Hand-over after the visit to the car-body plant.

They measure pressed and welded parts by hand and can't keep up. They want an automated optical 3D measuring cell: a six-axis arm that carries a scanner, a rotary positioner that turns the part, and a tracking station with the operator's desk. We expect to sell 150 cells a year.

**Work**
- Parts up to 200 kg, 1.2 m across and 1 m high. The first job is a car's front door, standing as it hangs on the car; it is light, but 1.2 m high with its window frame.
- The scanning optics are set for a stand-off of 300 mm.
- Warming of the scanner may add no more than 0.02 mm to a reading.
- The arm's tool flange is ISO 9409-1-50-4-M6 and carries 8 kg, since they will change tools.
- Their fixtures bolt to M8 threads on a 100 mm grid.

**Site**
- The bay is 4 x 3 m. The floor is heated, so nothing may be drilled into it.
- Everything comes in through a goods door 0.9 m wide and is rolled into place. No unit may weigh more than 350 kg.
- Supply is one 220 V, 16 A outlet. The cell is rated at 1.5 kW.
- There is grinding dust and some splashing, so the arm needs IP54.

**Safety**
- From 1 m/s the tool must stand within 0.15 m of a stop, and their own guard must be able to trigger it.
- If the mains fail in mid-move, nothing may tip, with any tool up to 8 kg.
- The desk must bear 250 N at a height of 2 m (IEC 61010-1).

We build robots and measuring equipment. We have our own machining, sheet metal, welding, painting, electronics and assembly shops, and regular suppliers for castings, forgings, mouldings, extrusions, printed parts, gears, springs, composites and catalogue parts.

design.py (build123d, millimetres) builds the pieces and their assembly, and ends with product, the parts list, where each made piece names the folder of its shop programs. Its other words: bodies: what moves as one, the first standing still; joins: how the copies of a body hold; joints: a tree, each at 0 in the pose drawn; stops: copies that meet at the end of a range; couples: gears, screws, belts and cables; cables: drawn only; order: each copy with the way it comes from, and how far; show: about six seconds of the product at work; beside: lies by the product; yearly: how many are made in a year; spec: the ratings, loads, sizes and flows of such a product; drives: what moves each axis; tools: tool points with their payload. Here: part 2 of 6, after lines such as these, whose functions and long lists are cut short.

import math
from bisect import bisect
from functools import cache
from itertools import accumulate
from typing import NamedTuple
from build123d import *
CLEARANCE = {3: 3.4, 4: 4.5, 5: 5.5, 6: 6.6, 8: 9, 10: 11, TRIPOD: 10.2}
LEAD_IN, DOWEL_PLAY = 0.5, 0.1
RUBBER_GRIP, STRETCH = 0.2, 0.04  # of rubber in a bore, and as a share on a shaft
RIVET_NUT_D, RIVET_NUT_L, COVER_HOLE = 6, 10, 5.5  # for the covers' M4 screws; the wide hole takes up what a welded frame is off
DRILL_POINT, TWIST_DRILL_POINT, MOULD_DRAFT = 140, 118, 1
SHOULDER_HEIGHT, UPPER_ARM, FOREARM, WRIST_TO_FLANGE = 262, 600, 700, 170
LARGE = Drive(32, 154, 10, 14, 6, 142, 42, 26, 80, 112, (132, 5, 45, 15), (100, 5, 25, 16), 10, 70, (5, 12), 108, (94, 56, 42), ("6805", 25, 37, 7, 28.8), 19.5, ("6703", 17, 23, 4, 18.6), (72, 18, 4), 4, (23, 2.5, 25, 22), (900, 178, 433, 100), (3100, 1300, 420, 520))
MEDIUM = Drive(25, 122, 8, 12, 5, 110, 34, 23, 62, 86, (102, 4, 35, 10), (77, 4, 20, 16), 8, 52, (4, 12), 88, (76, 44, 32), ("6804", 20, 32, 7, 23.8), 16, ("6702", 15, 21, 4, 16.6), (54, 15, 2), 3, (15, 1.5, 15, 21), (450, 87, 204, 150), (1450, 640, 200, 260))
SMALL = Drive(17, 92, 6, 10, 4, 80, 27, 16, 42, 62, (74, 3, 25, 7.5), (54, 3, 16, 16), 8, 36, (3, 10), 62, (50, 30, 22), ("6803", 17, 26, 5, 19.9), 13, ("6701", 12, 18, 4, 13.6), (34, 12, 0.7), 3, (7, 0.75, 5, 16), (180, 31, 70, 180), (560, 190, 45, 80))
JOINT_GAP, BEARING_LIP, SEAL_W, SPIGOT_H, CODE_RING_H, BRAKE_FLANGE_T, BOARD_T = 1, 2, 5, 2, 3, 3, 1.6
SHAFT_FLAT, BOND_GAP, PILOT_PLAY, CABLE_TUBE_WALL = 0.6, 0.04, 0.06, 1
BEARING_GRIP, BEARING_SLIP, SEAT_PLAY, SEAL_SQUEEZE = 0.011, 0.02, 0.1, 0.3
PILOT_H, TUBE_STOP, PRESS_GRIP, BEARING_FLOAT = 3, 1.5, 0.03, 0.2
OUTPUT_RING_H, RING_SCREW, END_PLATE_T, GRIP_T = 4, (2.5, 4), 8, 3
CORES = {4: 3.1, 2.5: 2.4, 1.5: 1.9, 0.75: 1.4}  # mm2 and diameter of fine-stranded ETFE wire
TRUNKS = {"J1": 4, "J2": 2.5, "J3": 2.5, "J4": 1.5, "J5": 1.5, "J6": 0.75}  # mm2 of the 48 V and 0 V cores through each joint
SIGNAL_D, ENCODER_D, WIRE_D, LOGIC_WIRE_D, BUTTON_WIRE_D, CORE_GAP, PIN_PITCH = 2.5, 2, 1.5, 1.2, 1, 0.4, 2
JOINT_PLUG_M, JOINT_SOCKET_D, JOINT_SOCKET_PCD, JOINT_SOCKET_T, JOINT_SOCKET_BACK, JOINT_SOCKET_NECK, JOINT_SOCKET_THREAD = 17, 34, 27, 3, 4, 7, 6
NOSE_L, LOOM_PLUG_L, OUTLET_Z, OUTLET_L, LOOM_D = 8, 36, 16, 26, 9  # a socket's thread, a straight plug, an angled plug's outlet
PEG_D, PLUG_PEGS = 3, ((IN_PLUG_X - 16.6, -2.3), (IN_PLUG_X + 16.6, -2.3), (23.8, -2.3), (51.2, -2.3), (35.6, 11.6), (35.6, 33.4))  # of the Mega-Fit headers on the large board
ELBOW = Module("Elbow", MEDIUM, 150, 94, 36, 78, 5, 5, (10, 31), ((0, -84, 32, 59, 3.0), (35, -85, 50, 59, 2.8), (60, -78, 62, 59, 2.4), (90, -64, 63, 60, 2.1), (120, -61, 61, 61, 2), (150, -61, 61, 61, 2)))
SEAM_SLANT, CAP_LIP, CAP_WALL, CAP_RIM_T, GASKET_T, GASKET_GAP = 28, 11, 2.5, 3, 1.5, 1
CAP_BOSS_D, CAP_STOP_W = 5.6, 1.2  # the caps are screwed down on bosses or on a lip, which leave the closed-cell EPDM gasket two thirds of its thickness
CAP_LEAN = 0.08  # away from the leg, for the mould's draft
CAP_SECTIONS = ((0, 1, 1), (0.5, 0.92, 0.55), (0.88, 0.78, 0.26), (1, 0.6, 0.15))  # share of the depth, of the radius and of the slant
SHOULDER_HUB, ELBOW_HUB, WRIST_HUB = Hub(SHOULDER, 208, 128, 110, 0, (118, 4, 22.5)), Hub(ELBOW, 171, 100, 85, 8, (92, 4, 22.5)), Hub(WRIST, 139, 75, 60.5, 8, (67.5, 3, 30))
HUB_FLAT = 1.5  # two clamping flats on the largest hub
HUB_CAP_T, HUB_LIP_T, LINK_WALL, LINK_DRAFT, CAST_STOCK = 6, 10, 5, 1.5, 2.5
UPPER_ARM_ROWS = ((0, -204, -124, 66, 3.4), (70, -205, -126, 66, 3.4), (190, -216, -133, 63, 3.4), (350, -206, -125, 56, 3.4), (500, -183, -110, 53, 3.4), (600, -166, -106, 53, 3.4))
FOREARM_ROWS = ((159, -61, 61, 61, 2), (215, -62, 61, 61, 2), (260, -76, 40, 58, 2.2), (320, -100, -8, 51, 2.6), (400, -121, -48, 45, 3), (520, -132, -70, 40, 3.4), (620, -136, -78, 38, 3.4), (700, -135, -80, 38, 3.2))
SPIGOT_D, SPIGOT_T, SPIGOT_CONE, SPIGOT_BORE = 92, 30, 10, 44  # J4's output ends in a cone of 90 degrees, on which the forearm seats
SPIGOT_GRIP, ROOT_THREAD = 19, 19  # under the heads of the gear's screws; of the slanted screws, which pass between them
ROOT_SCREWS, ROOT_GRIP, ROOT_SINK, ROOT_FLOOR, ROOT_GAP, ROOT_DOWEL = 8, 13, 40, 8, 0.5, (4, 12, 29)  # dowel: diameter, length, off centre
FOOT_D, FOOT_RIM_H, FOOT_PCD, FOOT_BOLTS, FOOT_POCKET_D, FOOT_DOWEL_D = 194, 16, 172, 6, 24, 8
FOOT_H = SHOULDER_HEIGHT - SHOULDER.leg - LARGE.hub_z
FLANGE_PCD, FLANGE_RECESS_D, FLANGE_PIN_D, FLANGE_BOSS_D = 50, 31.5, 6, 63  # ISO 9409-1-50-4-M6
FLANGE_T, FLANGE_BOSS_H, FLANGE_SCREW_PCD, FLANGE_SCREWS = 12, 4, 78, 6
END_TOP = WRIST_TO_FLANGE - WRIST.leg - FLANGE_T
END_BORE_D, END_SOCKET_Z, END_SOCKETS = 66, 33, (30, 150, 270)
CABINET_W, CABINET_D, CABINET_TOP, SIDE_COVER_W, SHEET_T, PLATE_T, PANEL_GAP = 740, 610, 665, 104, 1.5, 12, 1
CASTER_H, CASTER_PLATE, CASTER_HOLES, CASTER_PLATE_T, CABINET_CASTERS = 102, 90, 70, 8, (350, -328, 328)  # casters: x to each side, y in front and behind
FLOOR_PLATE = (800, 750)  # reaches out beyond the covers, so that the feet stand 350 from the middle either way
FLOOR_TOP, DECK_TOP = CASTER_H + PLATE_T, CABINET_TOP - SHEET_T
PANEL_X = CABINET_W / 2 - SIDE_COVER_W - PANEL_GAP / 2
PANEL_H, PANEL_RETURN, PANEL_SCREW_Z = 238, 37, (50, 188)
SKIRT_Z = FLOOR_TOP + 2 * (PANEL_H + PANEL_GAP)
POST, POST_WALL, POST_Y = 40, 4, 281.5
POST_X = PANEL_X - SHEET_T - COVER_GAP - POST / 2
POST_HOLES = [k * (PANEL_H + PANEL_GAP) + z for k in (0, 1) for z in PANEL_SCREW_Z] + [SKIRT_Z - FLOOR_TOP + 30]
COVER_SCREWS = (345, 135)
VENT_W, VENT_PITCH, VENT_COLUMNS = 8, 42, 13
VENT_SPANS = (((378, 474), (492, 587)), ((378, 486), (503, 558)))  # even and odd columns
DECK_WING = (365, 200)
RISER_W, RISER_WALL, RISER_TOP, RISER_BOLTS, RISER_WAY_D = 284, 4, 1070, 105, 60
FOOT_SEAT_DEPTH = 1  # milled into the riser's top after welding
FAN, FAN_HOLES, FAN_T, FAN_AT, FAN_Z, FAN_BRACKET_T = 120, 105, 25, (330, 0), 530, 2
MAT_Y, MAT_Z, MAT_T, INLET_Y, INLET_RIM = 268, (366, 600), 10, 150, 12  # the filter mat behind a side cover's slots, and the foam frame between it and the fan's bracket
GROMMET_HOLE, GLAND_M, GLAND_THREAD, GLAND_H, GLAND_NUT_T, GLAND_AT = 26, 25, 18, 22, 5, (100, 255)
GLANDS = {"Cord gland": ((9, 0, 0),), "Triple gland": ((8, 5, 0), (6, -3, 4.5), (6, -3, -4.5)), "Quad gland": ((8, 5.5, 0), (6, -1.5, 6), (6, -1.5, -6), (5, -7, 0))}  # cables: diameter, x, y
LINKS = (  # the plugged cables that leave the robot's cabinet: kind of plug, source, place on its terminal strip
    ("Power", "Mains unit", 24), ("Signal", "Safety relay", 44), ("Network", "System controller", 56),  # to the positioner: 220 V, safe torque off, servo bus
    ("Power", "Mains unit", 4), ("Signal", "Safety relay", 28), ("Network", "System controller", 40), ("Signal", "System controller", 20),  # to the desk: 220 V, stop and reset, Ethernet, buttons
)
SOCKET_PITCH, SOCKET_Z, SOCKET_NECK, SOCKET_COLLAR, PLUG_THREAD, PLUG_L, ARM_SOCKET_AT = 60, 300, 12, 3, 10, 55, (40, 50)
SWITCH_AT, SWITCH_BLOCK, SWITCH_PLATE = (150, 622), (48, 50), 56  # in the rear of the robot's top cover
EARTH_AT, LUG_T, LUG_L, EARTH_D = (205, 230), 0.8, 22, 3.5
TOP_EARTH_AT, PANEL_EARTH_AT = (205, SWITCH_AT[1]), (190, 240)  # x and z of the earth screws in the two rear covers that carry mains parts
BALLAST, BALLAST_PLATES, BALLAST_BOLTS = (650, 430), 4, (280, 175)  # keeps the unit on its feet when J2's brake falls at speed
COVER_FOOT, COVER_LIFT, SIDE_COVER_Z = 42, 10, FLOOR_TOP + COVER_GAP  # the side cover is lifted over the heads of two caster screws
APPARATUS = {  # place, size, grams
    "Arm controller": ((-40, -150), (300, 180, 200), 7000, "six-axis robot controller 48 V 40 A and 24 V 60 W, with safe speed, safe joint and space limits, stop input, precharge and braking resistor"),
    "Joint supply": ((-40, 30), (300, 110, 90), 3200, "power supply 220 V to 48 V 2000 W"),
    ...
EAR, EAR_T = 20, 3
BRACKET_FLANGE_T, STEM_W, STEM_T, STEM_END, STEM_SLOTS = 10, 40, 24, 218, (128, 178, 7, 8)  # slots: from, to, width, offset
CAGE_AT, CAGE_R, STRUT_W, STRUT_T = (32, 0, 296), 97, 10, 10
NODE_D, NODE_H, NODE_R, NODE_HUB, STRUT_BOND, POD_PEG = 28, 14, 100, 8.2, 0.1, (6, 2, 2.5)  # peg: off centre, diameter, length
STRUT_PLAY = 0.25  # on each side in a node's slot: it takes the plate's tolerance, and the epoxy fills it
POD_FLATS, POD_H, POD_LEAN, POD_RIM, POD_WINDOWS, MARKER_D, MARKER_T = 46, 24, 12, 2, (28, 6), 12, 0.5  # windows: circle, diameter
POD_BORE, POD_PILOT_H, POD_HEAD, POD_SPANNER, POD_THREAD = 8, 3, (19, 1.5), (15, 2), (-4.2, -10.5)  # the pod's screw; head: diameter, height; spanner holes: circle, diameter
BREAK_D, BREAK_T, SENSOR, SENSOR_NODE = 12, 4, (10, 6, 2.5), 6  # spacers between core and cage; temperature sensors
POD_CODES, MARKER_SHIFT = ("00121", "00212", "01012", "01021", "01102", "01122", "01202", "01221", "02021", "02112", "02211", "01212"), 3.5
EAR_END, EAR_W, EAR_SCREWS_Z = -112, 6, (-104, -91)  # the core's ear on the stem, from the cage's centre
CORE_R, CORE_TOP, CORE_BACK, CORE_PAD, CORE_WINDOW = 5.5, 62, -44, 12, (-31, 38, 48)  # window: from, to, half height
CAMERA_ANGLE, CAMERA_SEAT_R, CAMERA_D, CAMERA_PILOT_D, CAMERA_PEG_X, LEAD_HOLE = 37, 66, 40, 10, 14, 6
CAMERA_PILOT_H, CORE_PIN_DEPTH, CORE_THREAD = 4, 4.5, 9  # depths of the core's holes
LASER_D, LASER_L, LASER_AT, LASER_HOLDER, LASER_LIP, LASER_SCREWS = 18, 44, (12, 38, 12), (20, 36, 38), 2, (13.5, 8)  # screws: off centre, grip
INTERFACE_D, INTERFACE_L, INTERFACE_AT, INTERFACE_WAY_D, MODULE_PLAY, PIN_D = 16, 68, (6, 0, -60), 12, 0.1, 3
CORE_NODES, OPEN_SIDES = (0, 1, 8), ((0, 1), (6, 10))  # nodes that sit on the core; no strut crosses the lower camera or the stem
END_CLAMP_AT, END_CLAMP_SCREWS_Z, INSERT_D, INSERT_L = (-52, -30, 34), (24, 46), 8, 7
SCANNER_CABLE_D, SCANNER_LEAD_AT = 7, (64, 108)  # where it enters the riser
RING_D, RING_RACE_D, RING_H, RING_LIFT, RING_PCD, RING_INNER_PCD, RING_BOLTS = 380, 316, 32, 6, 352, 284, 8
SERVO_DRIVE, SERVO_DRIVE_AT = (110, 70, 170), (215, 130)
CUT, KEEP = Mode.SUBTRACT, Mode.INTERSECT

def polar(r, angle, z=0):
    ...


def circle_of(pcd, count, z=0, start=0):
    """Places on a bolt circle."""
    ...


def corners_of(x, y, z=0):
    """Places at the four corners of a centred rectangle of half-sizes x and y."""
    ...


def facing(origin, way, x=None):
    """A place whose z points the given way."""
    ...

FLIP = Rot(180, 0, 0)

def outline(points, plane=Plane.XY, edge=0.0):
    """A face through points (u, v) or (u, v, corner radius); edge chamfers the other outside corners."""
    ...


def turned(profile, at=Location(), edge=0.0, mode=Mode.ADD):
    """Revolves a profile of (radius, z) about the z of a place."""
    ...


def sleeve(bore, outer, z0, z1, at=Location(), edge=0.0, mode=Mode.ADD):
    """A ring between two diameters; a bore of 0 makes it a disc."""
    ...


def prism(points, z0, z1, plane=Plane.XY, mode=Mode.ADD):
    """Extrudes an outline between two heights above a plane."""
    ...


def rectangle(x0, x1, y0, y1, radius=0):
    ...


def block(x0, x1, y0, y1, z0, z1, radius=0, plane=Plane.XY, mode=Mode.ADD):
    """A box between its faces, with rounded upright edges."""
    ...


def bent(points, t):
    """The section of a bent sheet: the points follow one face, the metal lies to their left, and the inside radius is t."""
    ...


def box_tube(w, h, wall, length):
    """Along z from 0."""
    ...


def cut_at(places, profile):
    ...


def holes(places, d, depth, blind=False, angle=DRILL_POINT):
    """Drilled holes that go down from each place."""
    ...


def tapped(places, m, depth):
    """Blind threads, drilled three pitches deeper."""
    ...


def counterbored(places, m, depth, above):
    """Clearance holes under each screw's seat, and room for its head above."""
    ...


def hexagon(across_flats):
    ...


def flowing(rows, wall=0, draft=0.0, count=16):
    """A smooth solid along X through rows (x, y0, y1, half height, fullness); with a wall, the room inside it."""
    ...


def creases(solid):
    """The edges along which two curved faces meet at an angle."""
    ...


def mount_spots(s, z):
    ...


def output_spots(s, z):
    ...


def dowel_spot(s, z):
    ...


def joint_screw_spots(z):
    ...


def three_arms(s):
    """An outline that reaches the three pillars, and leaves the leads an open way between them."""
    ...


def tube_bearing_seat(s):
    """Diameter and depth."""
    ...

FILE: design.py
@cache
def make_end_plate(s):
    """Carries the cable tube's free end in a bearing right behind the code ring, and the grip of the trunk's cores. It centres itself on that bearing before it is screwed down."""
    d, depth = tube_bearing_seat(s)
    with BuildPart() as part:
        prism(three_arms(s), s.back_z, s.plate_z)
        cut_at([Pos(0, 0, s.plate_z)], [(0, 0), (d / 2 + 0.3, 0), (d / 2, -0.3), (d / 2, -depth), (s.grip_d / 2, -depth), (s.grip_d / 2, -END_PLATE_T), (0, -END_PLATE_T)])
        holes(circle_of(s.rear_pcd, 3, s.plate_z, 60), CLEARANCE[s.rear_m], END_PLATE_T)
    return part.part


def trunk_cores(axis, logic=True):
    """48 V, the bus pair, the 24 V of the logic and 0 V side by side: pole, diameter, and place across the drive's axis."""
    d = CORES[TRUNKS[axis]]
    row = [(-1, d), *[(24, LOGIC_WIRE_D)] * logic, (0, WIRE_D), (1, d)]
    edges = [0, *accumulate(size + CORE_GAP for _, size in row)]
    return [(pole, size, 0, (a + b - edges[-1]) / 2) for (pole, size), a, b in zip(row, edges, edges[1:])]


def button_cores(side):
    """The same for one teach button, whose wires pass J6 beside the trunk."""
    return [(pole, BUTTON_WIRE_D, side * ((WIRE_D + BUTTON_WIRE_D) / 2 + CORE_GAP), pole * (BUTTON_WIRE_D + CORE_GAP) / 2) for pole in (1, -1)]


@cache
def make_cable_grip(s, axis):
    """Pressed into the end plate, it squeezes each core, so that the joint's twist ends here and not at the plugs. It is slit to its holes"""
    with BuildPart() as part:
        sleeve(0, s.grip_d + RUBBER_GRIP, s.back_z, s.back_z + GRIP_T)
        for _, d, x, y in trunk_cores(axis, axis != "J6") + (button_cores(-1) + button_cores(1)) * (axis == "J6"):
            holes([Pos(x, y, s.back_z + GRIP_T)], d, GRIP_T)
    return part.part


def pillar_thread(length):
    return min(9, length - 3)


@cache
def make_pillar(m, length, stud):
    with BuildPart() as part:
        prism(hexagon(m + 2), 0, length)
        sleeve(0, m, -stud, 0)
        holes([Pos(0, 0, length)], m, pillar_thread(length))
    return part.part


@cache
def make_cable_tube(s):
    """Ground, so that its code ring runs true; it is pressed into the output flange, up to a shoulder."""
    with BuildPart() as part:
        sleeve(s.tube_d - 2 * CABLE_TUBE_WALL, s.tube_d + BEARING_GRIP, s.tube_end, s.tube_top)
    return part.part


@cache
def make_guard_ring(s):
    r, collar = (s.tube_d + RUBBER_GRIP) / 2 - CABLE_TUBE_WALL, s.tube_d / 2 - 0.2
    with BuildPart() as part:
        turned([(r - 0.7, -3), (r, -3), (r, 0), (collar, 0), (collar, 3.5), (r - 0.7, 3.5, 0.8)])
    return part.part


@cache
def make_joint_socket():
    r, neck, back, nose = JOINT_SOCKET_D / 2, JOINT_PLUG_M / 2 + 2, JOINT_PLUG_M / 2 + 0.5, JOINT_SOCKET_NECK + NOSE_L
    with BuildPart() as part:
        turned([(back, 0), (r, 0), (r, JOINT_SOCKET_T), (neck, JOINT_SOCKET_T), (neck, JOINT_SOCKET_NECK), (JOINT_PLUG_M / 2, JOINT_SOCKET_NECK), (JOINT_PLUG_M / 2, nose), (0, nose), (0, JOINT_SOCKET_BACK), (back, JOINT_SOCKET_BACK)], edge=0.3)
        holes(joint_screw_spots(JOINT_SOCKET_T), CLEARANCE[3], JOINT_SOCKET_T)
    return part.part


@cache
def make_loom_plug(m, angled=False):
    r, top = m / 2 + 2, OUTLET_Z + m / 2 if angled else LOOM_PLUG_L
    with BuildPart() as part:
        turned([(0, 0), (r, 0), (r, NOSE_L, 0.5), (r - 1, NOSE_L + 1), (r - 1, top, 2), (0, top)])
        if angled:
            sleeve(0, m - 4, 0, OUTLET_L, facing((0, 0, OUTLET_Z), (1, 0, 0)), 1)
        holes([FLIP], m, NOSE_L + 1)
    return part.part


def flange_hub(s):
    """The profile of an output flange from its top, down the tube's seat, to its spigot in the gear."""
    way, seat, spigot = s.tube_d / 2 - CABLE_TUBE_WALL, (s.tube_d + BEARING_GRIP - PRESS_GRIP) / 2, s.spline_d / 2 + 0.3 - PILOT_PLAY / 2
    return [(way, s.link_z + PILOT_H), (way, s.tube_top, 0), (seat, s.tube_top), (seat, s.output_z - SPIGOT_H), (spigot, s.output_z - SPIGOT_H), (spigot, s.output_z)]


@cache
def make_output_flange(s):
    """Closes the gear, holds the cable tube and the joint's socket, and centres and clocks the link."""
    pilot = (s.pilot_d - PILOT_PLAY) / 2
    with BuildPart() as part:
        turned([*flange_hub(s), (s.output_d / 2, s.output_z), (s.output_d / 2, s.link_z), (pilot, s.link_z), (pilot, s.link_z + PILOT_H)], edge=LEAD_IN)
        holes(output_spots(s, s.link_z), CLEARANCE[s.output[1]], s.flange_t)
        holes(dowel_spot(s, s.link_z), s.dowel[0], s.flange_t)
        tapped(joint_screw_spots(s.link_z + PILOT_H), 3, JOINT_SOCKET_THREAD)
    return part.part


SPIGOT_TOP = MEDIUM.output_z + SPIGOT_T


def root_screw_spots(out):
    """Square to the spigot's cone, and so far out from it."""
    middle = Vector((SPIGOT_D - SPIGOT_CONE) / 2, 0, SPIGOT_TOP - SPIGOT_CONE / 2)
    return [Rot(0, 0, 360 * (k + 0.5) / ROOT_SCREWS) * Pos(middle) * Rot(0, 45, 0) * Pos(0, 0, out) for k in range(ROOT_SCREWS)]


def root_dowel_spot(z):
    return circle_of(2 * ROOT_DOWEL[2], 1, z, 180 / ROOT_SCREWS)


@cache
def make_forearm_spigot():
    """J4's output flange. Eight slanted screws clamp the forearm on its cone with 56 kN, which holds 340 N m of torque and 800 N m of bending."""
    s, r = MEDIUM, (SPIGOT_D - PILOT_PLAY) / 2
    cone = [(r, SPIGOT_TOP - SPIGOT_CONE + PILOT_PLAY / 2), (SPIGOT_D / 2 - SPIGOT_CONE, SPIGOT_TOP)]
    with BuildPart() as part:
        turned([*flange_hub(s), (r, s.output_z), *cone, (SPIGOT_BORE / 2, SPIGOT_TOP), (SPIGOT_BORE / 2, s.link_z + PILOT_H)], edge=LEAD_IN)
        counterbored(output_spots(s, s.output_z + SPIGOT_GRIP), s.output[1], SPIGOT_GRIP, SPIGOT_T)
        tapped(joint_screw_spots(s.link_z + PILOT_H), 3, JOINT_SOCKET_THREAD)
        holes(root_dowel_spot(SPIGOT_TOP), ROOT_DOWEL[0], ROOT_DOWEL[1] / 2 + 0.5, blind=True)
        tapped(root_screw_spots(0), 5, ROOT_THREAD)
    return part.part


@cache
def make_trim_ring(s):
    with BuildPart() as part:
        sleeve(s.gear_d + SEAT_PLAY, s.body_d - 2, 0, s.trim_h, edge=LEAD_IN)
    return part.part


def roll_frame(m):
    return facing((m.leg, 0, 0), (1, 0, 0), (0, 1, 0))


def pitch_frame(m, x=0):
    return facing((x, -m.front, 0), (0, -1, 0), (1, 0, 0))


def seam_frame(m, y=None, slant=SEAM_SLANT):
    """On the cap's seam, with z out of the housing and x toward the leg."""
    return facing((0, m.seam if y is None else y, 0), polar(1, 90 + slant), polar(1, slant))


def seam_oval(m, inset=0):
    r = m.drive.body_d / 2
    return Face(Wire.make_ellipse(r / math.cos(math.radians(SEAM_SLANT)) - inset, r - inset))


def cap_spots(m, z):
    r, inset = m.drive.body_d / 2, CAP_LIP / 2 + 0.5
    return corners_of((r / math.cos(math.radians(SEAM_SLANT)) - inset) * math.sqrt(0.5), (r - inset) * math.sqrt(0.5), z)


def behind_seam(m, z):
    return seam_frame(m) * Solid.make_box(400, 400, 200, Plane((-200, -200, z)))


def shoulder_depth(s):
    return s.seat + 1.4 * s.mount[3] + 3


@cache
def housing_skin(m, stock=0):
    with BuildPart() as skin:
        sleeve(0, m.drive.body_d, -m.front - m.back - 20, stock, pitch_frame(m))
        add(flowing(m.rows[:-1] + ((m.leg + stock, *m.rows[-1][1:]),)))
        add(behind_seam(m, stock), mode=CUT)
        fillet(creases(skin.part), m.blend)
    return skin.part


@cache
def housing_room(m, beyond=5):
    """What the core leaves: both rooms, the throats for the drives and the mouth under the cap."""
    s = m.drive
    with BuildPart() as room:
        sleeve(0, s.body_d - 2 * m.wall, -m.front - m.back - 20, -5, pitch_frame(m))
        add(flowing(m.rows, m.wall))
        add(behind_seam(m, -CAP_LIP), mode=CUT)
        for frame in (pitch_frame(m), roll_frame(m)):
            sleeve(0, s.body_d + 20, -shoulder_depth(s), 10, frame, mode=CUT)
            sleeve(0, s.throat_d, -shoulder_depth(s) - 1, beyond, frame)
        sleeve(0, s.throat_d + 1, s.back_z - 2, s.plate_z + 2, pitch_frame(m))  # round the end plate
        add(seam_frame(m) * Pos(0, 0, -CAP_LIP - 4) * Solid.extrude(seam_oval(m, CAP_LIP), (0, 0, CAP_LIP + 4 + beyond)))
    return room.part


@cache
def make_housing(m):
    s, r = m.drive, (m.drive.gear_d + SEAT_PLAY) / 2
    with BuildPart() as part:
        add(housing_skin(m))
        add(housing_room(m), mode=CUT)
        for frame in (pitch_frame(m), roll_frame(m)):
            cut_at([frame], [(0, -s.seat), (r, -s.seat), (r, -LEAD_IN), (r + 2 * LEAD_IN, LEAD_IN), (0, LEAD_IN)])
            tapped([frame * at for at in mount_spots(s, -s.seat)], s.mount[1], s.mount[3])
        tapped([seam_frame(m) * at for at in cap_spots(m, 0)], 3, 7)
    return part.part


def cap_frame(m):
    return seam_frame(m) * Pos(0, 0, GASKET_GAP)


def cap_body(m, wall=0):
    """In the cap's own frame, on its rim."""
    r, depth, own = m.drive.body_d / 2, m.back - m.seam - wall, cap_frame(m).inverse()
    frames = [Location(), *(own * Pos(-CAP_LEAN * depth * along, 0, 0) * seam_frame(m, m.seam + depth * along, SEAM_SLANT * slant) for along, _, slant in CAP_SECTIONS[1:])]
    return Solid.make_loft([frame * Wire.make_ellipse((r * size - wall) / math.cos(math.radians(SEAM_SLANT * slant)), r * size - wall) for frame, (_, size, slant) in zip(frames, CAP_SECTIONS)])


def screw_bays(m, half, z):
    """Round the cap's screws, open to the outside, and wider upward by the draft."""
    ring = lambda more, level: outline(rectangle(-half - more, 30, -half - more, half + more, half + more - 0.1), Plane.XY.offset(level)).outer_wire()
    bay = Solid.make_loft([ring(0, z), ring(1, z + 60)], True)
    return [at * Rot(0, 0, math.degrees(math.atan2(at.position.Y, at.position.X))) * bay for at in cap_spots(m, 0)]


@cache
def cap_room(m):
    return cap_body(m, CAP_WALL + 0.3) - screw_bays(m, 3.4 + CAP_WALL, -1)


@cache
def make_rear_cap(m):
    """The slanted dark cap over the drive boards."""
    with BuildPart() as part:
        add(cap_body(m))
        add([cap_room(m), *screw_bays(m, 3.4, CAP_RIM_T)], mode=CUT)
        for at in cap_spots(m, 0):
            turned([(0, -GASKET_GAP), (CAP_BOSS_D / 2 - 0.1, -GASKET_GAP), (CAP_BOSS_D / 2, 0), (0, 0)], at)
        holes(cap_spots(m, CAP_RIM_T), CLEARANCE[3], CAP_RIM_T + GASKET_GAP)
    return part.part


@cache
def make_rear_gasket(m):
    with BuildPart() as part:
        add(Solid.extrude(seam_oval(m, 0.5) - seam_oval(m, CAP_LIP), (0, 0, GASKET_T)))
        holes(cap_spots(m, GASKET_T), CAP_BOSS_D + 0.2, GASKET_T)
    return part.part


def hub_cap_spots(h, z):
    pcd, count, start = h.screws
    return circle_of(pcd, count, z, start)


def hub_top(h):
    return h.out - h.module.front


def cap_seat(h):
    return Pos(0, 0, hub_top(h)) * Rot(0, h.slant, 0)


def hub_skin(h, stock=0):
    s, top = h.module.drive, hub_top(h)
    knee, r, past = s.link_z - 6, h.cap_d / 2 + 2, 14
    taper = (s.body_d / 2 - 1 - r) / (top - knee)
    with BuildPart() as hub:
        turned([(0, s.hub_z), (s.body_d / 2, s.hub_z), (s.body_d / 2 - 1, knee, 60), (r - taper * past, top + past), (0, top + past)])
        sleeve(0, s.body_d, stock, 3 * past, cap_seat(h), mode=CUT)
        if stock:
            sleeve(0, s.body_d, s.hub_z - stock, s.hub_z)
        if h is SHOULDER_HUB:
            block(-s.body_d, s.body_d, HUB_FLAT - s.body_d / 2, s.body_d / 2 - HUB_FLAT, 0, top + past, mode=KEEP)
    return hub.part


def hub_room(h, x, beyond):
    """Shuts the limb's room off from the gear, and opens it to the cap."""
    s, top, frame = h.module.drive, hub_top(h), pitch_frame(h.module, x)
    web = s.link_z + s.web_t + CAST_STOCK
    sleeve(0, s.body_d + 4, -5, web, frame, mode=CUT)
    sleeve(0, h.cap_d + 6, -HUB_LIP_T, 15, frame * cap_seat(h), mode=CUT)
    lip = top - HUB_LIP_T - h.slant - 0.5
    turned([(0, web + 0.5), (h.mouth_d / 2 + 3, web + 0.5), (h.mouth_d / 2 + 3, lip), (h.mouth_d / 2 - CAST_STOCK, lip), (h.mouth_d / 2 - CAST_STOCK, top + h.slant + beyond), (0, top + h.slant + beyond)], frame)
    turned([(r - CAST_STOCK, z - CAST_STOCK) if r else (0, z - CAST_STOCK) for r, z in gear_pocket(s, beyond, web + 2 * CAST_STOCK, 0)], frame)


def gear_pocket(s, beyond, top, lead=LEAD_IN):
    """The room for the gear in a link, with the pilot bore through its web."""
    wide, narrow, step = s.gear_d / 2 + 1, s.output_d / 2 + 2, s.gear_z + s.outer_ring_h + s.mount[1] + 2
    pilot = [(s.pilot_d / 2 + lead, s.link_z), (s.pilot_d / 2, s.link_z + lead)] if lead else [(s.pilot_d / 2, s.link_z)]
    return [(0, s.hub_z - beyond), (wide, s.hub_z - beyond), (wide, step), (narrow, step), (narrow, s.link_z), *pilot, (s.pilot_d / 2, top), (0, top)]


def bolt_to_gear(s, frame):
    """Bolt holes and dowel hole through a web."""
    holes([frame * at for at in output_spots(s, s.link_z + s.web_t)], CLEARANCE[s.output[1]], s.web_t)
    holes([frame * at for at in dowel_spot(s, s.link_z + s.web_t)], s.dowel[0] + DOWEL_PLAY, s.web_t)


def machine_hub(h, x):
    s, top, frame = h.module.drive, hub_top(h), pitch_frame(h.module, x)
    cut_at([frame], gear_pocket(s, 1, top))
    sleeve(0, h.mouth_d, s.link_z + s.web_t, top + 10, frame, mode=CUT)
    bolt_to_gear(s, frame)
    tapped([frame * cap_seat(h) * at for at in hub_cap_spots(h, 0)], 3, 7)


UPPER_ARM_HUBS, FOREARM_HUBS = ((SHOULDER_HUB, 0), (ELBOW_HUB, UPPER_ARM)), ((WRIST_HUB, FOREARM),)


@cache
def link_skin(rows, hubs, stock=0):
    with BuildPart() as skin:
        add(flowing(rows, 0, LINK_DRAFT * (rows is UPPER_ARM_ROWS), 24))
        for h, x in hubs:
            add(pitch_frame(h.module, x) * hub_skin(h, stock))
    return skin.part


@cache
def link_room(rows, hubs, beyond=5):
    with BuildPart() as room:
        add(flowing(rows, LINK_WALL, LINK_DRAFT * (rows is UPPER_ARM_ROWS), 24))
        if rows is FOREARM_ROWS:
            floor, knee, past = SPIGOT_TOP + ROOT_GAP + ROOT_FLOOR, SPIGOT_D / 2 - 3.5, MEDIUM.body_d / 2 + 10
            turned([(0, 0), (past, 0), (past, floor + past - knee), (knee, floor), (0, floor)], roll_frame(ELBOW), mode=CUT)
            turned([(r - CAST_STOCK, z - CAST_STOCK) if r else (0, z - CAST_STOCK) for r, z in root_socket(beyond)], roll_frame(ELBOW))
        for h, x in hubs:
            hub_room(h, x, beyond)
    return room.part


def root_socket(beyond):
    """The forearm's root round J4's gear and spigot; its floor stays clear, so that the cone bears."""
    s, r = MEDIUM, SPIGOT_D / 2
    wide, step, floor = s.gear_d / 2 + 1, s.gear_z + s.outer_ring_h + s.mount[1] + 2, SPIGOT_TOP + ROOT_GAP
    cone = [(r, SPIGOT_TOP - SPIGOT_CONE), (r - SPIGOT_CONE - ROOT_GAP, floor)]
    return [(0, s.hub_z - beyond), (wide, s.hub_z - beyond), (wide, step), (r, step), *cone, (SPIGOT_BORE / 2, floor), (SPIGOT_BORE / 2, floor + ROOT_FLOOR + 4), (0, floor + ROOT_FLOOR + 4)]


@cache
def make_upper_arm():
    with BuildPart() as part:
        add(link_skin(UPPER_ARM_ROWS, UPPER_ARM_HUBS))
        add(link_room(UPPER_ARM_ROWS, UPPER_ARM_HUBS), mode=CUT)
        for h, x in UPPER_ARM_HUBS:
            machine_hub(h, x)
    return part.part


@cache
def make_forearm():
    root = roll_frame(ELBOW)
    with BuildPart() as part:
        add(link_skin(FOREARM_ROWS, FOREARM_HUBS))
        add(link_room(FOREARM_ROWS, FOREARM_HUBS), mode=CUT)
        machine_hub(*FOREARM_HUBS[0])
        cut_at([root], root_socket(1))
        counterbored([root * at for at in root_screw_spots(ROOT_GRIP)], 5, ROOT_GRIP + 1, ROOT_SINK)
        holes([root * at * FLIP for at in root_dowel_spot(SPIGOT_TOP)], ROOT_DOWEL[0] + DOWEL_PLAY, ROOT_FLOOR + 1)
    return part.part


@cache
def make_hub_cap(h):
    """The flat dark cap over a link's bolts."""
    r, spigot = h.cap_d / 2, h.mouth_d / 2 - 0.4 - h.slant / 16
    with BuildPart() as part:
        turned([(spigot - 2, -4), (spigot - LEAD_IN, -4), (spigot, LEAD_IN - 4), (spigot, 0), (r - CAP_STOP_W, 0), (r - CAP_STOP_W, -GASKET_GAP), (r, -GASKET_GAP), (r, HUB_CAP_T - 1, 2.5), (0.6 * r, HUB_CAP_T), (0, HUB_CAP_T), (0, HUB_CAP_T - CAP_WALL), (spigot - 2, HUB_CAP_T - CAP_WALL - 1)])
        counterbored(hub_cap_spots(h, 2.2), 3, 2.2, HUB_CAP_T)
    return part.part


@cache
def make_hub_gasket(h):
    with BuildPart() as part:
        sleeve(h.mouth_d, h.cap_d - 2 * CAP_STOP_W - 0.4, 0, GASKET_T)
        with BuildSketch() as notches:
            with Locations(*(Pos(at.position) * Rot(0, 0, math.degrees(math.atan2(at.position.Y, at.position.X))) * Pos(5, 0) for at in hub_cap_spots(h, 0))):
                SlotCenterToCenter(10, CLEARANCE[3])
        extrude(notches.sketch, GASKET_T, mode=CUT)
    return part.part


def foot_frame():
    """J1's drive as the foot sees it."""
    return Pos(0, 0, FOOT_H + LARGE.hub_z) * FLIP


def foot_dowel_spots(z):
    return circle_of(FOOT_PCD, 2, z, 30)


def foot_pocket_spots():
    return circle_of(FOOT_PCD + 8, FOOT_BOLTS, FOOT_RIM_H)


@cache
def make_foot():
    s = LARGE
    level = lambda z: FOOT_H + s.hub_z - z
    pocket = [(r, level(z)) for r, z in gear_pocket(s, 0, s.link_z + s.web_t)[1:-1]]
    with BuildPart() as part:
        turned([(FOOT_PCD / 2 - 14, 0), (FOOT_D / 2, 0), (FOOT_D / 2, FOOT_RIM_H + 6, 12), (s.body_d / 2, FOOT_H - 14, 30), (s.body_d / 2, FOOT_H), *pocket, (FOOT_PCD / 2 - 14, level(s.link_z + s.web_t))], edge=LEAD_IN)
        bolt_to_gear(s, foot_frame())
        cut_at(foot_pocket_spots(), [(0, 0), (FOOT_POCKET_D / 2, 0), (FOOT_POCKET_D / 2, FOOT_H), (0, FOOT_H)])
        holes(circle_of(FOOT_PCD, FOOT_BOLTS, FOOT_RIM_H), CLEARANCE[8], FOOT_RIM_H)
        holes([at * FLIP for at in foot_dowel_spots(0)], FOOT_DOWEL_D + DOWEL_PLAY, 12, blind=True)
    return part.part


def socket_spots(r):
    return [facing(polar(r, a, END_SOCKET_Z + 3), polar(1, a)) for a in END_SOCKETS]


@cache
def make_wrist_end():
    """Turns with J6, and carries the tool flange, two teach buttons and the tool socket."""
    s = SMALL
    web = s.link_z + s.web_t
    with BuildPart() as part:
        turned([(s.body_d / 2, END_TOP), (s.body_d / 2, s.hub_z), *gear_pocket(s, 0, web)[1:-1], (END_BORE_D / 2, web), (END_BORE_D / 2, END_TOP)], edge=LEAD_IN)
        bolt_to_gear(s, Location())
        tapped(circle_of(FLANGE_SCREW_PCD, FLANGE_SCREWS, END_TOP), 4, 10)
        holes(socket_spots(s.body_d / 2), 6, (s.body_d - END_BORE_D) / 2 + 0.5)
    return part.part


@cache
def make_tool_flange():
    face = FLANGE_T - FLANGE_BOSS_H
    with BuildPart() as part:
        turned([(8, -1), ((END_BORE_D - PILOT_PLAY) / 2, -1), ((END_BORE_D - PILOT_PLAY) / 2, 0), (SMALL.body_d / 2, 0), (SMALL.body_d / 2, face), (FLANGE_BOSS_D / 2, face), (FLANGE_BOSS_D / 2, FLANGE_T), (FLANGE_RECESS_D / 2, FLANGE_T), (FLANGE_RECESS_D / 2, FLANGE_T - 6), (8, FLANGE_T - 6)], edge=LEAD_IN)
        holes(circle_of(FLANGE_PCD, 4, FLANGE_T, 45), 6, FLANGE_T + 1)
        holes(circle_of(FLANGE_PCD, 1, FLANGE_T), FLANGE_PIN_D, FLANGE_T + 1)
        counterbored(circle_of(FLANGE_SCREW_PCD, FLANGE_SCREWS, face - 4.4), 4, face - 4.4, 5)
    return part.part


@cache
def make_end_fitting(high):
    with BuildPart() as part:
        turned([(0, -8), (3, -8), (3, 0), (5, 0), (5, high, 1), (0, high)])
    return part.part


def board_holes(s):
    return circle_of(s.rear_pcd, 3, BOARD_T, 60), CLEARANCE[s.rear_m] - 0.2


@cache
def make_drive_board(s):
    with BuildPart() as part:
        sleeve(0, s.case_d + 2, 0, BOARD_T)
        holes(*board_holes(s), BOARD_T)
        if s is LARGE:
            holes([Pos(x, y, BOARD_T) for x, y in PLUG_PEGS], PEG_D, BOARD_T)
    return part.part


@cache
def make_caster():
    """Levelling caster: the body under its plate, with a window for the thumb wheel and a fork for the wheel."""
    top = CASTER_H - CASTER_PLATE_T
    with BuildPart() as part:
        turned([(0, 24), (48, 24, 4), (48, 44, 6), (41, 80, 8), (32, 86), (32, top), (0, top)], Pos(0, -10))
        prism([(0, 24), (50, 20, 10), (58, 42, 10), (28, 84, 8), (0, 84)], -26, 26, Plane.YZ)
        block(-26, 26, -70, 10, 48, 74, mode=CUT)
        block(-17, 17, 12, 80, 0, 68, mode=CUT)
        sleeve(0, 16, 20, 48, Pos(0, -22), mode=CUT)
        sleeve(0, 10, -26, 26, facing((0, 44, 31), (1, 0, 0)))
        block(-CASTER_PLATE / 2, CASTER_PLATE / 2, -CASTER_PLATE / 2, CASTER_PLATE / 2, top, CASTER_H, 8)
        holes(corners_of(CASTER_HOLES / 2, CASTER_HOLES / 2, CASTER_H), 8, CASTER_PLATE_T + 1)
    return part.part


@cache
def make_caster_wheel():
    with BuildPart() as part:
        turned([(5, -15), (29, -15, 4), (29, 15, 4), (5, 15)], facing((0, 44, 31), (1, 0, 0)))
    return part.part


@cache
def make_caster_foot():
    with BuildPart() as part:
        turned([(0, 0), (36, 0, 3), (36, 16, 3), (8, 20), (8, 50), (24, 50), (24, 72), (0, 72)], Pos(0, -22))
    return part.part


def caster_spots(casters, z=0):
    """Each is swivelled so that its foot stands outward."""
    x, *rows = casters
    return [Pos(side * x, y, z) * Rot(0, 0, 180 * (y > 0)) for side in (-1, 1) for y in rows]


def caster_screw_spots(casters, z):
    return [Pos(at.position) * p for at in caster_spots(casters, z) for p in corners_of(CASTER_HOLES / 2, CASTER_HOLES / 2)]


def ear_spots(length, z):
    return [Pos(side * (length + EAR) / 2, 0, z) for side in (-1, 1)]

@cache
def make_cabinet_floor():
    with BuildPart() as part:
        block(-FLOOR_PLATE[0] / 2, FLOOR_PLATE[0] / 2, -FLOOR_PLATE[1] / 2, FLOOR_PLATE[1] / 2, 0, PLATE_T, 12)
        holes(caster_screw_spots(CABINET_CASTERS, PLATE_T), CLEARANCE[8], PLATE_T)
        holes([Pos(*GLAND_AT, PLATE_T)], GROMMET_HOLE, PLATE_T)
        holes([Pos(*SERVO_DRIVE_AT) * p for p in ear_spots(SERVO_DRIVE[0], PLATE_T)], 5, PLATE_T)
        holes(corners_of(*BALLAST_BOLTS, PLATE_T), 8, PLATE_T)
        holes([Pos(*EARTH_AT, PLATE_T)], 6, PLATE_T)
        holes(corners_of(POST_X, POST_Y, PLATE_T), 12, PLATE_T)  # vents the welded posts
    return part.part


@cache
def make_ballast_plate():
    """The upper one also carries the apparatus."""
    x, y = (side / 2 for side in BALLAST)
    with BuildPart() as part:
        block(-x, x, -y, y, 0, PLATE_T, 10)
        holes(corners_of(*BALLAST_BOLTS, PLATE_T), CLEARANCE[8], PLATE_T)
        holes([Pos(*at) * p for at, size, _, _ in APPARATUS.values() for p in ear_spots(size[0], PLATE_T)], 5, PLATE_T)
    return part.part


def post_screw_spots():
    return [facing((POST / 2, 0, z), (1, 0, 0)) for z in POST_HOLES]


@cache
def make_cabinet_post():
    with BuildPart() as part:
        box_tube(POST, POST, POST_WALL, DECK_TOP - PLATE_T - FLOOR_TOP)
        holes(post_screw_spots(), 4, POST_WALL + 1)
    return part.part


def deck_blank():
    x, y, (wing_x, wing_y) = POST_X + POST / 2, POST_Y + POST / 2, DECK_WING
    half = [(x, -y, 4), (x, -wing_y, 6), (wing_x, -wing_y, 6), (wing_x, wing_y, 6), (x, wing_y, 6), (x, y, 4)]
    prism(half + [(-u, -v, r) for u, v, r in half], 0, PLATE_T)
    holes(corners_of(*COVER_SCREWS, PLATE_T), 5, PLATE_T)


def riser_bolt_spots(z):
    return [Pos(i * RISER_BOLTS, j * RISER_BOLTS, z) for i in (-1, 0, 1) for j in (-1, 0, 1) if i or j]


def fan_bracket_spots(z):
    return [Pos(FAN_AT[0] - 22, y, z) for y in (-45, 45)]


@cache
def make_robot_deck():
    with BuildPart() as part:
        deck_blank()
        holes([Pos(0, 0, PLATE_T)], RISER_WAY_D, PLATE_T)
        holes(riser_bolt_spots(PLATE_T), CLEARANCE[10], PLATE_T)
        holes([Rot(0, 0, turn) * p for turn in (0, 180) for p in fan_bracket_spots(PLATE_T)], 5, PLATE_T)
    return part.part


def panel_section(z0, z1, turn=0):
    """A light panel in plan, with returns that wrap the posts."""
    y = CABINET_D / 2
    plane = Plane.XY.rotated((0, 0, turn))
    prism(bent([(-PANEL_X, PANEL_RETURN - y), (-PANEL_X, -y), (PANEL_X, -y), (PANEL_X, PANEL_RETURN - y)], SHEET_T), z0, z1, plane)


def panel_screw_spots(z, y=-POST_Y):
    return [facing((side * PANEL_X, y, z), (side, 0, 0)) for side in (-1, 1)]


def link_spots():
    """The sockets on a panel's face."""
    return [facing((SOCKET_PITCH * (k - len(LINKS) // 2), -CABINET_D / 2, SOCKET_Z - FLOOR_TOP), (0, -1, 0)) for k in range(len(LINKS))]


def rear_spot(at, z=0):
    """On the cabinet's rear face, seen from a piece that stands at z."""
    return facing((at[0], CABINET_D / 2, at[1] - z), (0, 1, 0), (1, 0, 0))


def cover_lug_spot(at):
    """Inside the rear face, with the barrel down."""
    return facing((at[0], CABINET_D / 2 - SHEET_T, at[1]), (0, -1, 0), (0, 0, 1))


@cache
def make_panel(sockets=False):
    with BuildPart() as part:
        panel_section(0, PANEL_H)
        holes([p for z in PANEL_SCREW_Z for p in panel_screw_spots(z)], COVER_HOLE, SHEET_T)
        if sockets:
            holes(link_spots(), GLAND_M + 0.3, SHEET_T)
            holes([Rot(0, 0, 180) * rear_spot(PANEL_EARTH_AT, FLOOR_TOP)], CLEARANCE[6], SHEET_T)
    return part.part


@cache
def make_top_cover(round_opening):
    y, high, edge = CABINET_D / 2, CABINET_TOP - SKIRT_Z, 2 * SHEET_T
    with BuildPart() as part:
        prism(bent([(y, 0), (y, high), (-y, high), (-y, 0)], SHEET_T), edge - PANEL_X, PANEL_X - edge, Plane.YZ)
        block(-PANEL_X, PANEL_X, edge - y + SHEET_T, y - edge - SHEET_T, high - SHEET_T, high)
        for turn in (0, 180):
            panel_section(0, high - edge - SHEET_T, turn)
        holes([p for v in (-POST_Y, POST_Y) for p in panel_screw_spots(POST_HOLES[-1] + FLOOR_TOP - SKIRT_Z, v)], COVER_HOLE, SHEET_T)
        if round_opening:
            holes([Pos(0, 0, high)], RING_D + 4, SHEET_T)
        else:
            block(-RISER_W / 2 - 1, RISER_W / 2 + 1, -RISER_W / 2 - 1, RISER_W / 2 + 1, high - SHEET_T, high, 2 * RISER_WALL, mode=CUT)
            holes([rear_spot(SWITCH_AT, SKIRT_Z)], GLAND_M + 0.3, SHEET_T)
            holes([rear_spot(TOP_EARTH_AT, SKIRT_Z)], CLEARANCE[6], SHEET_T)
    return part.part


@cache
def make_side_cover():
    """The dark vented cover; its outer face is at x = 0. It hangs on the deck, clear of the floor."""
    y, high, edge = CABINET_D / 2, CABINET_TOP - SIDE_COVER_Z, 2 * SHEET_T
    with BuildPart() as part:
        prism(bent([(-SIDE_COVER_W, -y), (0, -y), (0, y), (-SIDE_COVER_W, y)], SHEET_T), edge, high - edge)
        prism(bent([(-COVER_FOOT, 0), (0, 0), (0, high), (-SIDE_COVER_W, high)], SHEET_T), edge - y, y - edge, Plane.XZ)
        block(-SIDE_COVER_W, -edge - SHEET_T, -y, y, high - SHEET_T, high)
        for side in (-1, 1):
            block(-SIDE_COVER_W, -edge - SHEET_T, *sorted((side * y, side * (y - SHEET_T))), 0, high - SHEET_T - 0.3)
        with BuildSketch(Plane.YZ) as vents:
            for k in range(VENT_COLUMNS):
                for z0, z1 in VENT_SPANS[k % 2]:
                    with Locations(((k - VENT_COLUMNS // 2) * VENT_PITCH, (z0 + z1) / 2 - SIDE_COVER_Z)):
                        SlotOverall(z1 - z0, VENT_W, rotation=90)
        extrude(vents.sketch, -SHEET_T, mode=CUT)
        holes([Pos(COVER_SCREWS[0] - CABINET_W / 2, side * COVER_SCREWS[1], high) for side in (-1, 1)], CLEARANCE[6], SHEET_T)
    return part.part


@cache
def make_riser_half():
    r = RISER_W / 2
    with BuildPart() as part:
        prism(bent([(-r, 0), (-r, -r), (r, -r), (r, 0)], RISER_WALL), 0, RISER_TOP - DECK_TOP)
    return part.part


@cache
def make_riser_plate(top):
    r = RISER_W / 2 - RISER_WALL
    with BuildPart() as part:
        block(-r, r, -r, r, 0, PLATE_T, RISER_WALL + 1)
        holes([Pos(0, 0, PLATE_T)], RISER_WAY_D, PLATE_T)
        if top:
            sleeve(0, FOOT_D + 2, PLATE_T - FOOT_SEAT_DEPTH, PLATE_T, mode=CUT)
            holes(circle_of(FOOT_PCD, FOOT_BOLTS, PLATE_T), 8, PLATE_T)
            holes(foot_dowel_spots(PLATE_T), FOOT_DOWEL_D, PLATE_T)
            holes([Pos(*SCANNER_LEAD_AT, PLATE_T)], GROMMET_HOLE, PLATE_T)
        else:
            holes(riser_bolt_spots(PLATE_T), 10, PLATE_T)
    return part.part


@cache
def make_grommet(t, bore):
    r = (GROMMET_HOLE + RUBBER_GRIP) / 2
    with BuildPart() as part:
        turned([(bore / 2, -t), (r, -t), (r, 0), (r + 3, 0), (r + 3, 2.5, 1), (bore / 2, 2.5, 1)])
    return part.part


@cache
def make_gland(name):
    """Its rubber insert grips each cable."""
    with BuildPart() as part:
        turned([(0, -GLAND_THREAD), (GLAND_M / 2, -GLAND_THREAD), (GLAND_M / 2, 0), (14, 0), (14, GLAND_H, 3), (0, GLAND_H)])
        prism(hexagon(29), 0, 5)
        for d, x, y in GLANDS[name]:
            holes([Pos(x, y, GLAND_H)], d, GLAND_H + GLAND_THREAD)
    return part.part


@cache
def make_gland_nut():
    with BuildPart() as part:
        prism(hexagon(32), -GLAND_NUT_T, 0)
        holes([Location()], GLAND_M, GLAND_NUT_T)
    return part.part


@cache
def make_panel_socket():
    r, nose = GLAND_M / 2, SOCKET_COLLAR + PLUG_THREAD
    with BuildPart() as part:
        turned([(0, -SOCKET_NECK), (r, -SOCKET_NECK), (r, 0), (16, 0), (16, SOCKET_COLLAR), (r, SOCKET_COLLAR), (r, nose), (0, nose)])
    return part.part


@cache
def make_round_plug():
    with BuildPart() as part:
        turned([(0, 0), (15, 0), (15, 22, 1), (12, 26), (10, PLUG_L, 2), (0, PLUG_L)])
        holes([FLIP], GLAND_M, PLUG_THREAD + 1)
    return part.part


@cache
def make_switch_handle():
    half = SWITCH_PLATE / 2
    with BuildPart() as part:
        sleeve(0, GLAND_M, -SOCKET_NECK, 0)
        block(-half, half, -half, half, 0, 6, 5)
        sleeve(0, 48, 6, 16, edge=1)
        block(-24, 24, -6, 6, 16, 32, 4)
        holes([facing((14, 6, 24), (0, 1, 0))], 8, 12)  # for a padlock
    return part.part


@cache
def make_switch_block():
    half, deep = SWITCH_BLOCK[0] / 2, SWITCH_BLOCK[1]
    with BuildPart() as part:
        block(-half, half, -half, half, -deep, 0, 3)
        holes([Location()], GLAND_M, SOCKET_NECK)
    return part.part


@cache
def make_earth_lug():
    """Its barrel points along -x."""
    with BuildPart() as part:
        sleeve(6.4, 12, 0, LUG_T)
        block(-LUG_L, -5, -2, 2, 0, LUG_T)
        sleeve(0, 5.6, 11, LUG_L, facing((0, 0, 3), (-1, 0, 0)))
    return part.part


@cache
def make_mains_plug():
    """Lies on the floor; the cord enters at y = 0."""
    with BuildPart() as part:
        prism([(-8, 0, 2), (8, 0, 2), (18, 24, 6), (18, 44, 2), (-18, 44, 2), (-18, 24, 6)], 0, 30)
        for x, z, length in ((-7, 10, 18), (7, 10, 18), (0, 22, 21)):
            block(x - 0.75, x + 0.75, 44, 44 + length, z - 3.2, z + 3.2)
    return part.part


@cache
def make_apparatus(length, width, high, socket=False):
    """A bought case with two screw ears and a terminal strip on top; the arm's controller also has the arm's socket there."""
    with BuildPart() as part:
        block(-length / 2, length / 2, -width / 2, width / 2, 0, high - 10, 3)
        block(-length / 2 + 8, length / 2 - 8, -12, 12, high - 10, high)
        block(-length / 2 - EAR, length / 2 + EAR, -20, 20, 0, EAR_T, 3)
        holes(ear_spots(length, EAR_T), CLEARANCE[5], EAR_T)
        if socket:
            sleeve(0, GLAND_M, 0, PLUG_THREAD, Pos(*ARM_SOCKET_AT, high - 10))
    return part.part


def fan_screw_spots(x):
    return [facing((x, side * FAN_HOLES / 2, FAN_Z + side * FAN_HOLES / 2), (1, 0, 0)) for side in (-1, 1)]


@cache
def make_fan_bracket():
    x, top, t = FAN_AT[0], DECK_TOP - PLATE_T, FAN_BRACKET_T
    with BuildPart() as part:
        prism(bent([(x, MAT_Z[0]), (x, top), (x - 36, top)], t), -INLET_Y, INLET_Y, Plane.XZ)
        holes([facing((x, 0, FAN_Z), (1, 0, 0))], FAN - 6, t)
        holes(fan_screw_spots(x), CLEARANCE[4], t)
        holes(fan_bracket_spots(top), CLEARANCE[5], t)
    return part.part


@cache
def make_fan_seal():
    """A foam frame from the fan's bracket to the filter mat, drawn as pressed; the fan gets its air through the mat alone."""
    x0, x1, (z0, z1) = FAN_AT[0], CABINET_W / 2 - SHEET_T - MAT_T, MAT_Z
    with BuildPart() as part:
        block(-INLET_Y, INLET_Y, z0, z1, x0, x1, 0, Plane.YZ)
        block(INLET_RIM - INLET_Y, INLET_Y - INLET_RIM, z0 + INLET_RIM, z1 - INLET_RIM, x0, x1, 0, Plane.YZ, CUT)
    return part.part


@cache
def make_filter_mat():
    """In the side cover's own frame, behind its slots."""
    with BuildPart() as part:
        block(-MAT_Y, MAT_Y, MAT_Z[0] - SIDE_COVER_Z, MAT_Z[1] - SIDE_COVER_Z, -SHEET_T - MAT_T, -SHEET_T, 5, Plane.YZ)
    return part.part


@cache
def make_fan():
    with BuildPart() as part:
        block(-FAN / 2, FAN / 2, -FAN / 2, FAN / 2, 0, FAN_T, 5)
        sleeve(44, FAN - 6, 0, FAN_T, mode=CUT)
        for k in range(7):
            add(Rot(0, 0, 360 * k / 7) * Pos(FAN / 3, 0, FAN_T / 2) * Rot(35, 0, 0) * Solid.make_box(38, 26, 1.5, Plane((-19.5, -13, -0.75))))
        holes([Pos(side * FAN_HOLES / 2, side * FAN_HOLES / 2, FAN_T) for side in (-1, 1)], 4, FAN_T)
    return part.part


def flange_bolt_spots(z):
    return circle_of(FLANGE_PCD, 4, z, 45)


def stem_screw_spots(z):
    return [Pos(x, 0, z) * FLIP for x in (-8, 8)]


@cache
def make_bracket_flange():
    pilot = (FLANGE_RECESS_D - PILOT_PLAY) / 2
    with BuildPart() as part:
        turned([(0, -4), (pilot, -4), (pilot, 0), (FLANGE_BOSS_D / 2, 0), (FLANGE_BOSS_D / 2, BRACKET_FLANGE_T), (0, BRACKET_FLANGE_T)], edge=LEAD_IN)
        holes(flange_bolt_spots(BRACKET_FLANGE_T), CLEARANCE[6], BRACKET_FLANGE_T)
        holes(circle_of(FLANGE_PCD, 1, BRACKET_FLANGE_T, 90), FLANGE_PIN_D + DOWEL_PLAY, BRACKET_FLANGE_T)
        counterbored(stem_screw_spots(2), 5, BRACKET_FLANGE_T - 2, 6)
    return part.part


def stem_side_spots(x, heights):
    return [facing((x, 0, z), (-1, 0, 0)) for z in heights]


@cache
def make_bracket_stem():
    z0, z1, width, offset = STEM_SLOTS
    with BuildPart() as part:
        block(-STEM_W / 2, STEM_W / 2, -STEM_T / 2, STEM_T / 2, BRACKET_FLANGE_T, STEM_END)
        for x in (-offset, offset):
            block(x - width / 2, x + width / 2, z0, z1, -STEM_T, STEM_T, width / 2, Plane.XZ, CUT)
        tapped(stem_screw_spots(BRACKET_FLANGE_T), 5, 10)
        tapped(stem_side_spots(-STEM_W / 2, [CAGE_AT[2] + z for z in EAR_SCREWS_Z]), 5, 12)
        tapped(stem_side_spots(-STEM_W / 2, [z + 16 for z in END_CLAMP_SCREWS_Z]), 5, 12)
    return part.part


def pod_ways():
    """The corners of an icosahedron about x."""
    lean = math.atan(2)
    ring = lambda x, start: [Vector(x * math.cos(lean), math.sin(lean) * math.sin(a), -math.sin(lean) * math.cos(a)) for a in (math.radians(start + 72 * k) for k in range(5))]
    return [Vector(1, 0, 0), *ring(1, 0), *ring(-1, 36), Vector(-1, 0, 0)]


def cage_sides():
    ways = pod_ways()
    return [(i, j) for i, a in enumerate(ways) for j, b in enumerate(ways) if i < j and 0.4 < a.dot(b) < 0.5]


def pod_spots():
    """On top of each node, with x toward a neighbour."""
    ways = pod_ways()
    toward = lambda k: next(ways[i + j - k] for i, j in cage_sides() if k in (i, j))
    return [facing(way * NODE_R, way, toward(k) - way * way.dot(toward(k))) for k, way in enumerate(ways)]


def camera_spots():
    return [Rot(0, side * CAMERA_ANGLE, 0) * facing((CAMERA_SEAT_R, 0, 0), (1, 0, 0), (0, 0, side)) for side in (-1, 1)]


def laser_spots():
    x, y, z = LASER_AT
    return [facing((x, side * y, z), (1, 0, 0)) for side in (-1, 1)]


def holder_spots():
    """The laser holders on the core's two faces; x is the way that the lasers shine."""
    x = LASER_AT[0] + LASER_L + LASER_LIP - LASER_HOLDER[0] / 2
    return [facing((x, side * STEM_T / 2, LASER_AT[2]), (0, side, 0), (1, 0, 0)) for side in (-1, 1)]


def holder_screw_spots(z):
    return [Pos(0, side * LASER_SCREWS[0], z) for side in (-1, 1)]


def holder_pin_spots(z):
    return [Pos(side * 6, 0, z) for side in (-1, 1)]


def pad_spots():
    return [pod_spots()[k] * Pos(0, 0, -NODE_H - BREAK_T) for k in CORE_NODES]


def sensor_spots():
    """In the core's window between the cameras, and under one of the cage's nodes."""
    return [facing((CORE_WINDOW[1], 0, 0), (-1, 0, 0), (0, -1, 0)), pod_spots()[SENSOR_NODE] * Pos(0, 0, -NODE_H) * FLIP]


INTERFACE_SPOT = facing(INTERFACE_AT, (-1, 0, 0))


def node_section():
    """A star with five slots for the struts."""
    half = STRUT_W / 2 + STRUT_PLAY
    tip = math.sqrt(NODE_D ** 2 / 4 - half ** 2)
    finger = [(tip, -half), (NODE_HUB, -half), (NODE_HUB, half), (tip, half), tuple(polar(NODE_D / 2, 36))[:2]]
    return [tuple(Vector(*p).rotate(Axis.Z, 72 * k))[:2] for k in range(5) for p in finger]


def peg_spot():
    return Pos(polar(POD_PEG[0], 36))


@cache
def make_cage_node():
    """Its reamed mouth takes the pilot of the pod's screw."""
    with BuildPart() as part:
        prism(node_section(), -NODE_H, 0)
        holes([Location()], 4, NODE_H)
        holes([Location()], POD_BORE, POD_PILOT_H, True, TWIST_DRILL_POINT)
        holes([peg_spot()], POD_PEG[1] + DOWEL_PLAY, POD_PEG[2] + 1, blind=True)
    return part.part


@cache
def make_cage_strut():
    """An arc about the cage's centre."""
    half = math.degrees(math.atan(2)) / 2
    with BuildPart() as part:
        add(Solid.extrude(Face(Wire.make_circle(CAGE_R), [Wire.make_circle(CAGE_R - STRUT_T)]), (0, 0, STRUT_W)))
        apex = Vector((NODE_HUB + STRUT_BOND) / math.sin(math.radians(half)), 0)
        prism([tuple(p)[:2] for p in (apex, apex + polar(2 * CAGE_R, -half), apex + polar(2 * CAGE_R, half))], 0, STRUT_W, mode=KEEP)
    return part.part


def core_outline():
    """In x and z: the ear and the seat on the stem, the pads of three nodes, and between them the two cameras' seats."""
    back, seat, r = -CAGE_AT[0] - STEM_W / 2, STEM_END - CAGE_AT[2], CORE_R
    across = lambda reach, angle, aside: tuple(Vector(reach, aside).rotate(Axis.Z, angle))[:2]
    pad = lambda angle: [across(NODE_R - NODE_H - BREAK_T, angle, side * CORE_PAD / 2) for side in (-1, 1)]
    lean, slant = math.degrees(math.atan(2)), math.radians(CAMERA_ANGLE)
    on_seat = lambda z: ((CAMERA_SEAT_R - abs(z) * math.sin(slant)) / math.cos(slant), z)
    low, nose, high = pad(-lean), pad(0), pad(180 - lean)
    return [(back - EAR_W, EAR_END), (back, EAR_END), (back, seat + r, r), (back + 2 * r, seat + r, r), (back + 2 * r, seat), (back + STEM_W, seat), *low,
            (*on_seat(-CORE_TOP), r), (*on_seat(-CORE_PAD / 2), r), *nose, (*on_seat(CORE_PAD / 2), r), on_seat(CORE_TOP), (high[0][0] + 9, CORE_TOP, r), *high,
            (CORE_BACK, -34, 2 * r), (back - EAR_W, -48)]


def core_pin_spots():
    """The pins of the cage's nodes, the cameras and the laser holders."""
    return pad_spots() + [at * Pos(CAMERA_PEG_X, 0) for at in camera_spots()] + [side * at for side in holder_spots() for at in holder_pin_spots(0)]


@cache
def make_scanner_core():
    """The optical bench: one aluminium plate ties cameras, lasers and cage together, and leads their 12 W into the stem and the air.
    It runs about 12 K above the room; three glass-epoxy spacers keep that from the cage, which stays within 1 K of the room."""
    x0, x1, z = CORE_WINDOW
    half, way = STEM_T / 2, Vector(INTERFACE_AT) + (4, STEM_T / 2, 0)
    with BuildPart() as part:
        prism(core_outline(), -half, half, Plane.XZ)
        prism([(x0, -z, 8), (x1 - 8, -z, 8), (x1, 11 - z, 8), (x1, z - 11, 8), (x1 - 8, z, 8), (x0, z, 8)], -half, half, Plane.XZ, CUT)
        holes(core_pin_spots(), PIN_D, CORE_PIN_DEPTH)
        holes(camera_spots(), CAMERA_PILOT_D, CAMERA_PILOT_H, True, TWIST_DRILL_POINT)
        holes(camera_spots(), LEAD_HOLE, 24)
        tapped([side * at for side in holder_spots() for at in holder_screw_spots(0)], 3, CORE_THREAD)
        holes([INTERFACE_SPOT * Pos(0, 0, INTERFACE_L)], INTERFACE_D, INTERFACE_L, True, TWIST_DRILL_POINT)
        holes([facing(way, (0, 1, 0))], INTERFACE_WAY_D, STEM_T)
        holes(stem_side_spots(-CAGE_AT[0] - STEM_W / 2 - EAR_W, EAR_SCREWS_Z), CLEARANCE[5], EAR_W)
    return part.part


@cache
def make_laser_holder():
    """The laser is bonded against the lip at the front of its bore."""
    x, y, high = LASER_HOLDER[0] / 2, LASER_HOLDER[1] / 2, LASER_HOLDER[2]
    mouth = facing((-x, 0, LASER_AT[1] - STEM_T / 2), (-1, 0, 0))
    with BuildPart() as part:
        block(-x, x, -y, y, 0, high)
        holes([mouth], LASER_D, 2 * x - LASER_LIP)
        holes([mouth], LASER_D - 4, 2 * x)
        counterbored(holder_screw_spots(LASER_SCREWS[1]), 3, LASER_SCREWS[1], high)
        holes([at * FLIP for at in holder_pin_spots(0)], PIN_D + DOWEL_PLAY, 5, blind=True)
    return part.part


def marker_spots(code):
    sides = [Rot(0, 0, 72 * k) * Pos(POD_FLATS / 2, 0, POD_RIM) * Rot(0, 90 - POD_LEAN, 0) * Pos((POD_RIM - POD_H) / 2 + MARKER_SHIFT * (1 - int(level)), 0, 0) for k, level in enumerate(code)]
    return [*sides, Pos(0, 0, POD_H)]
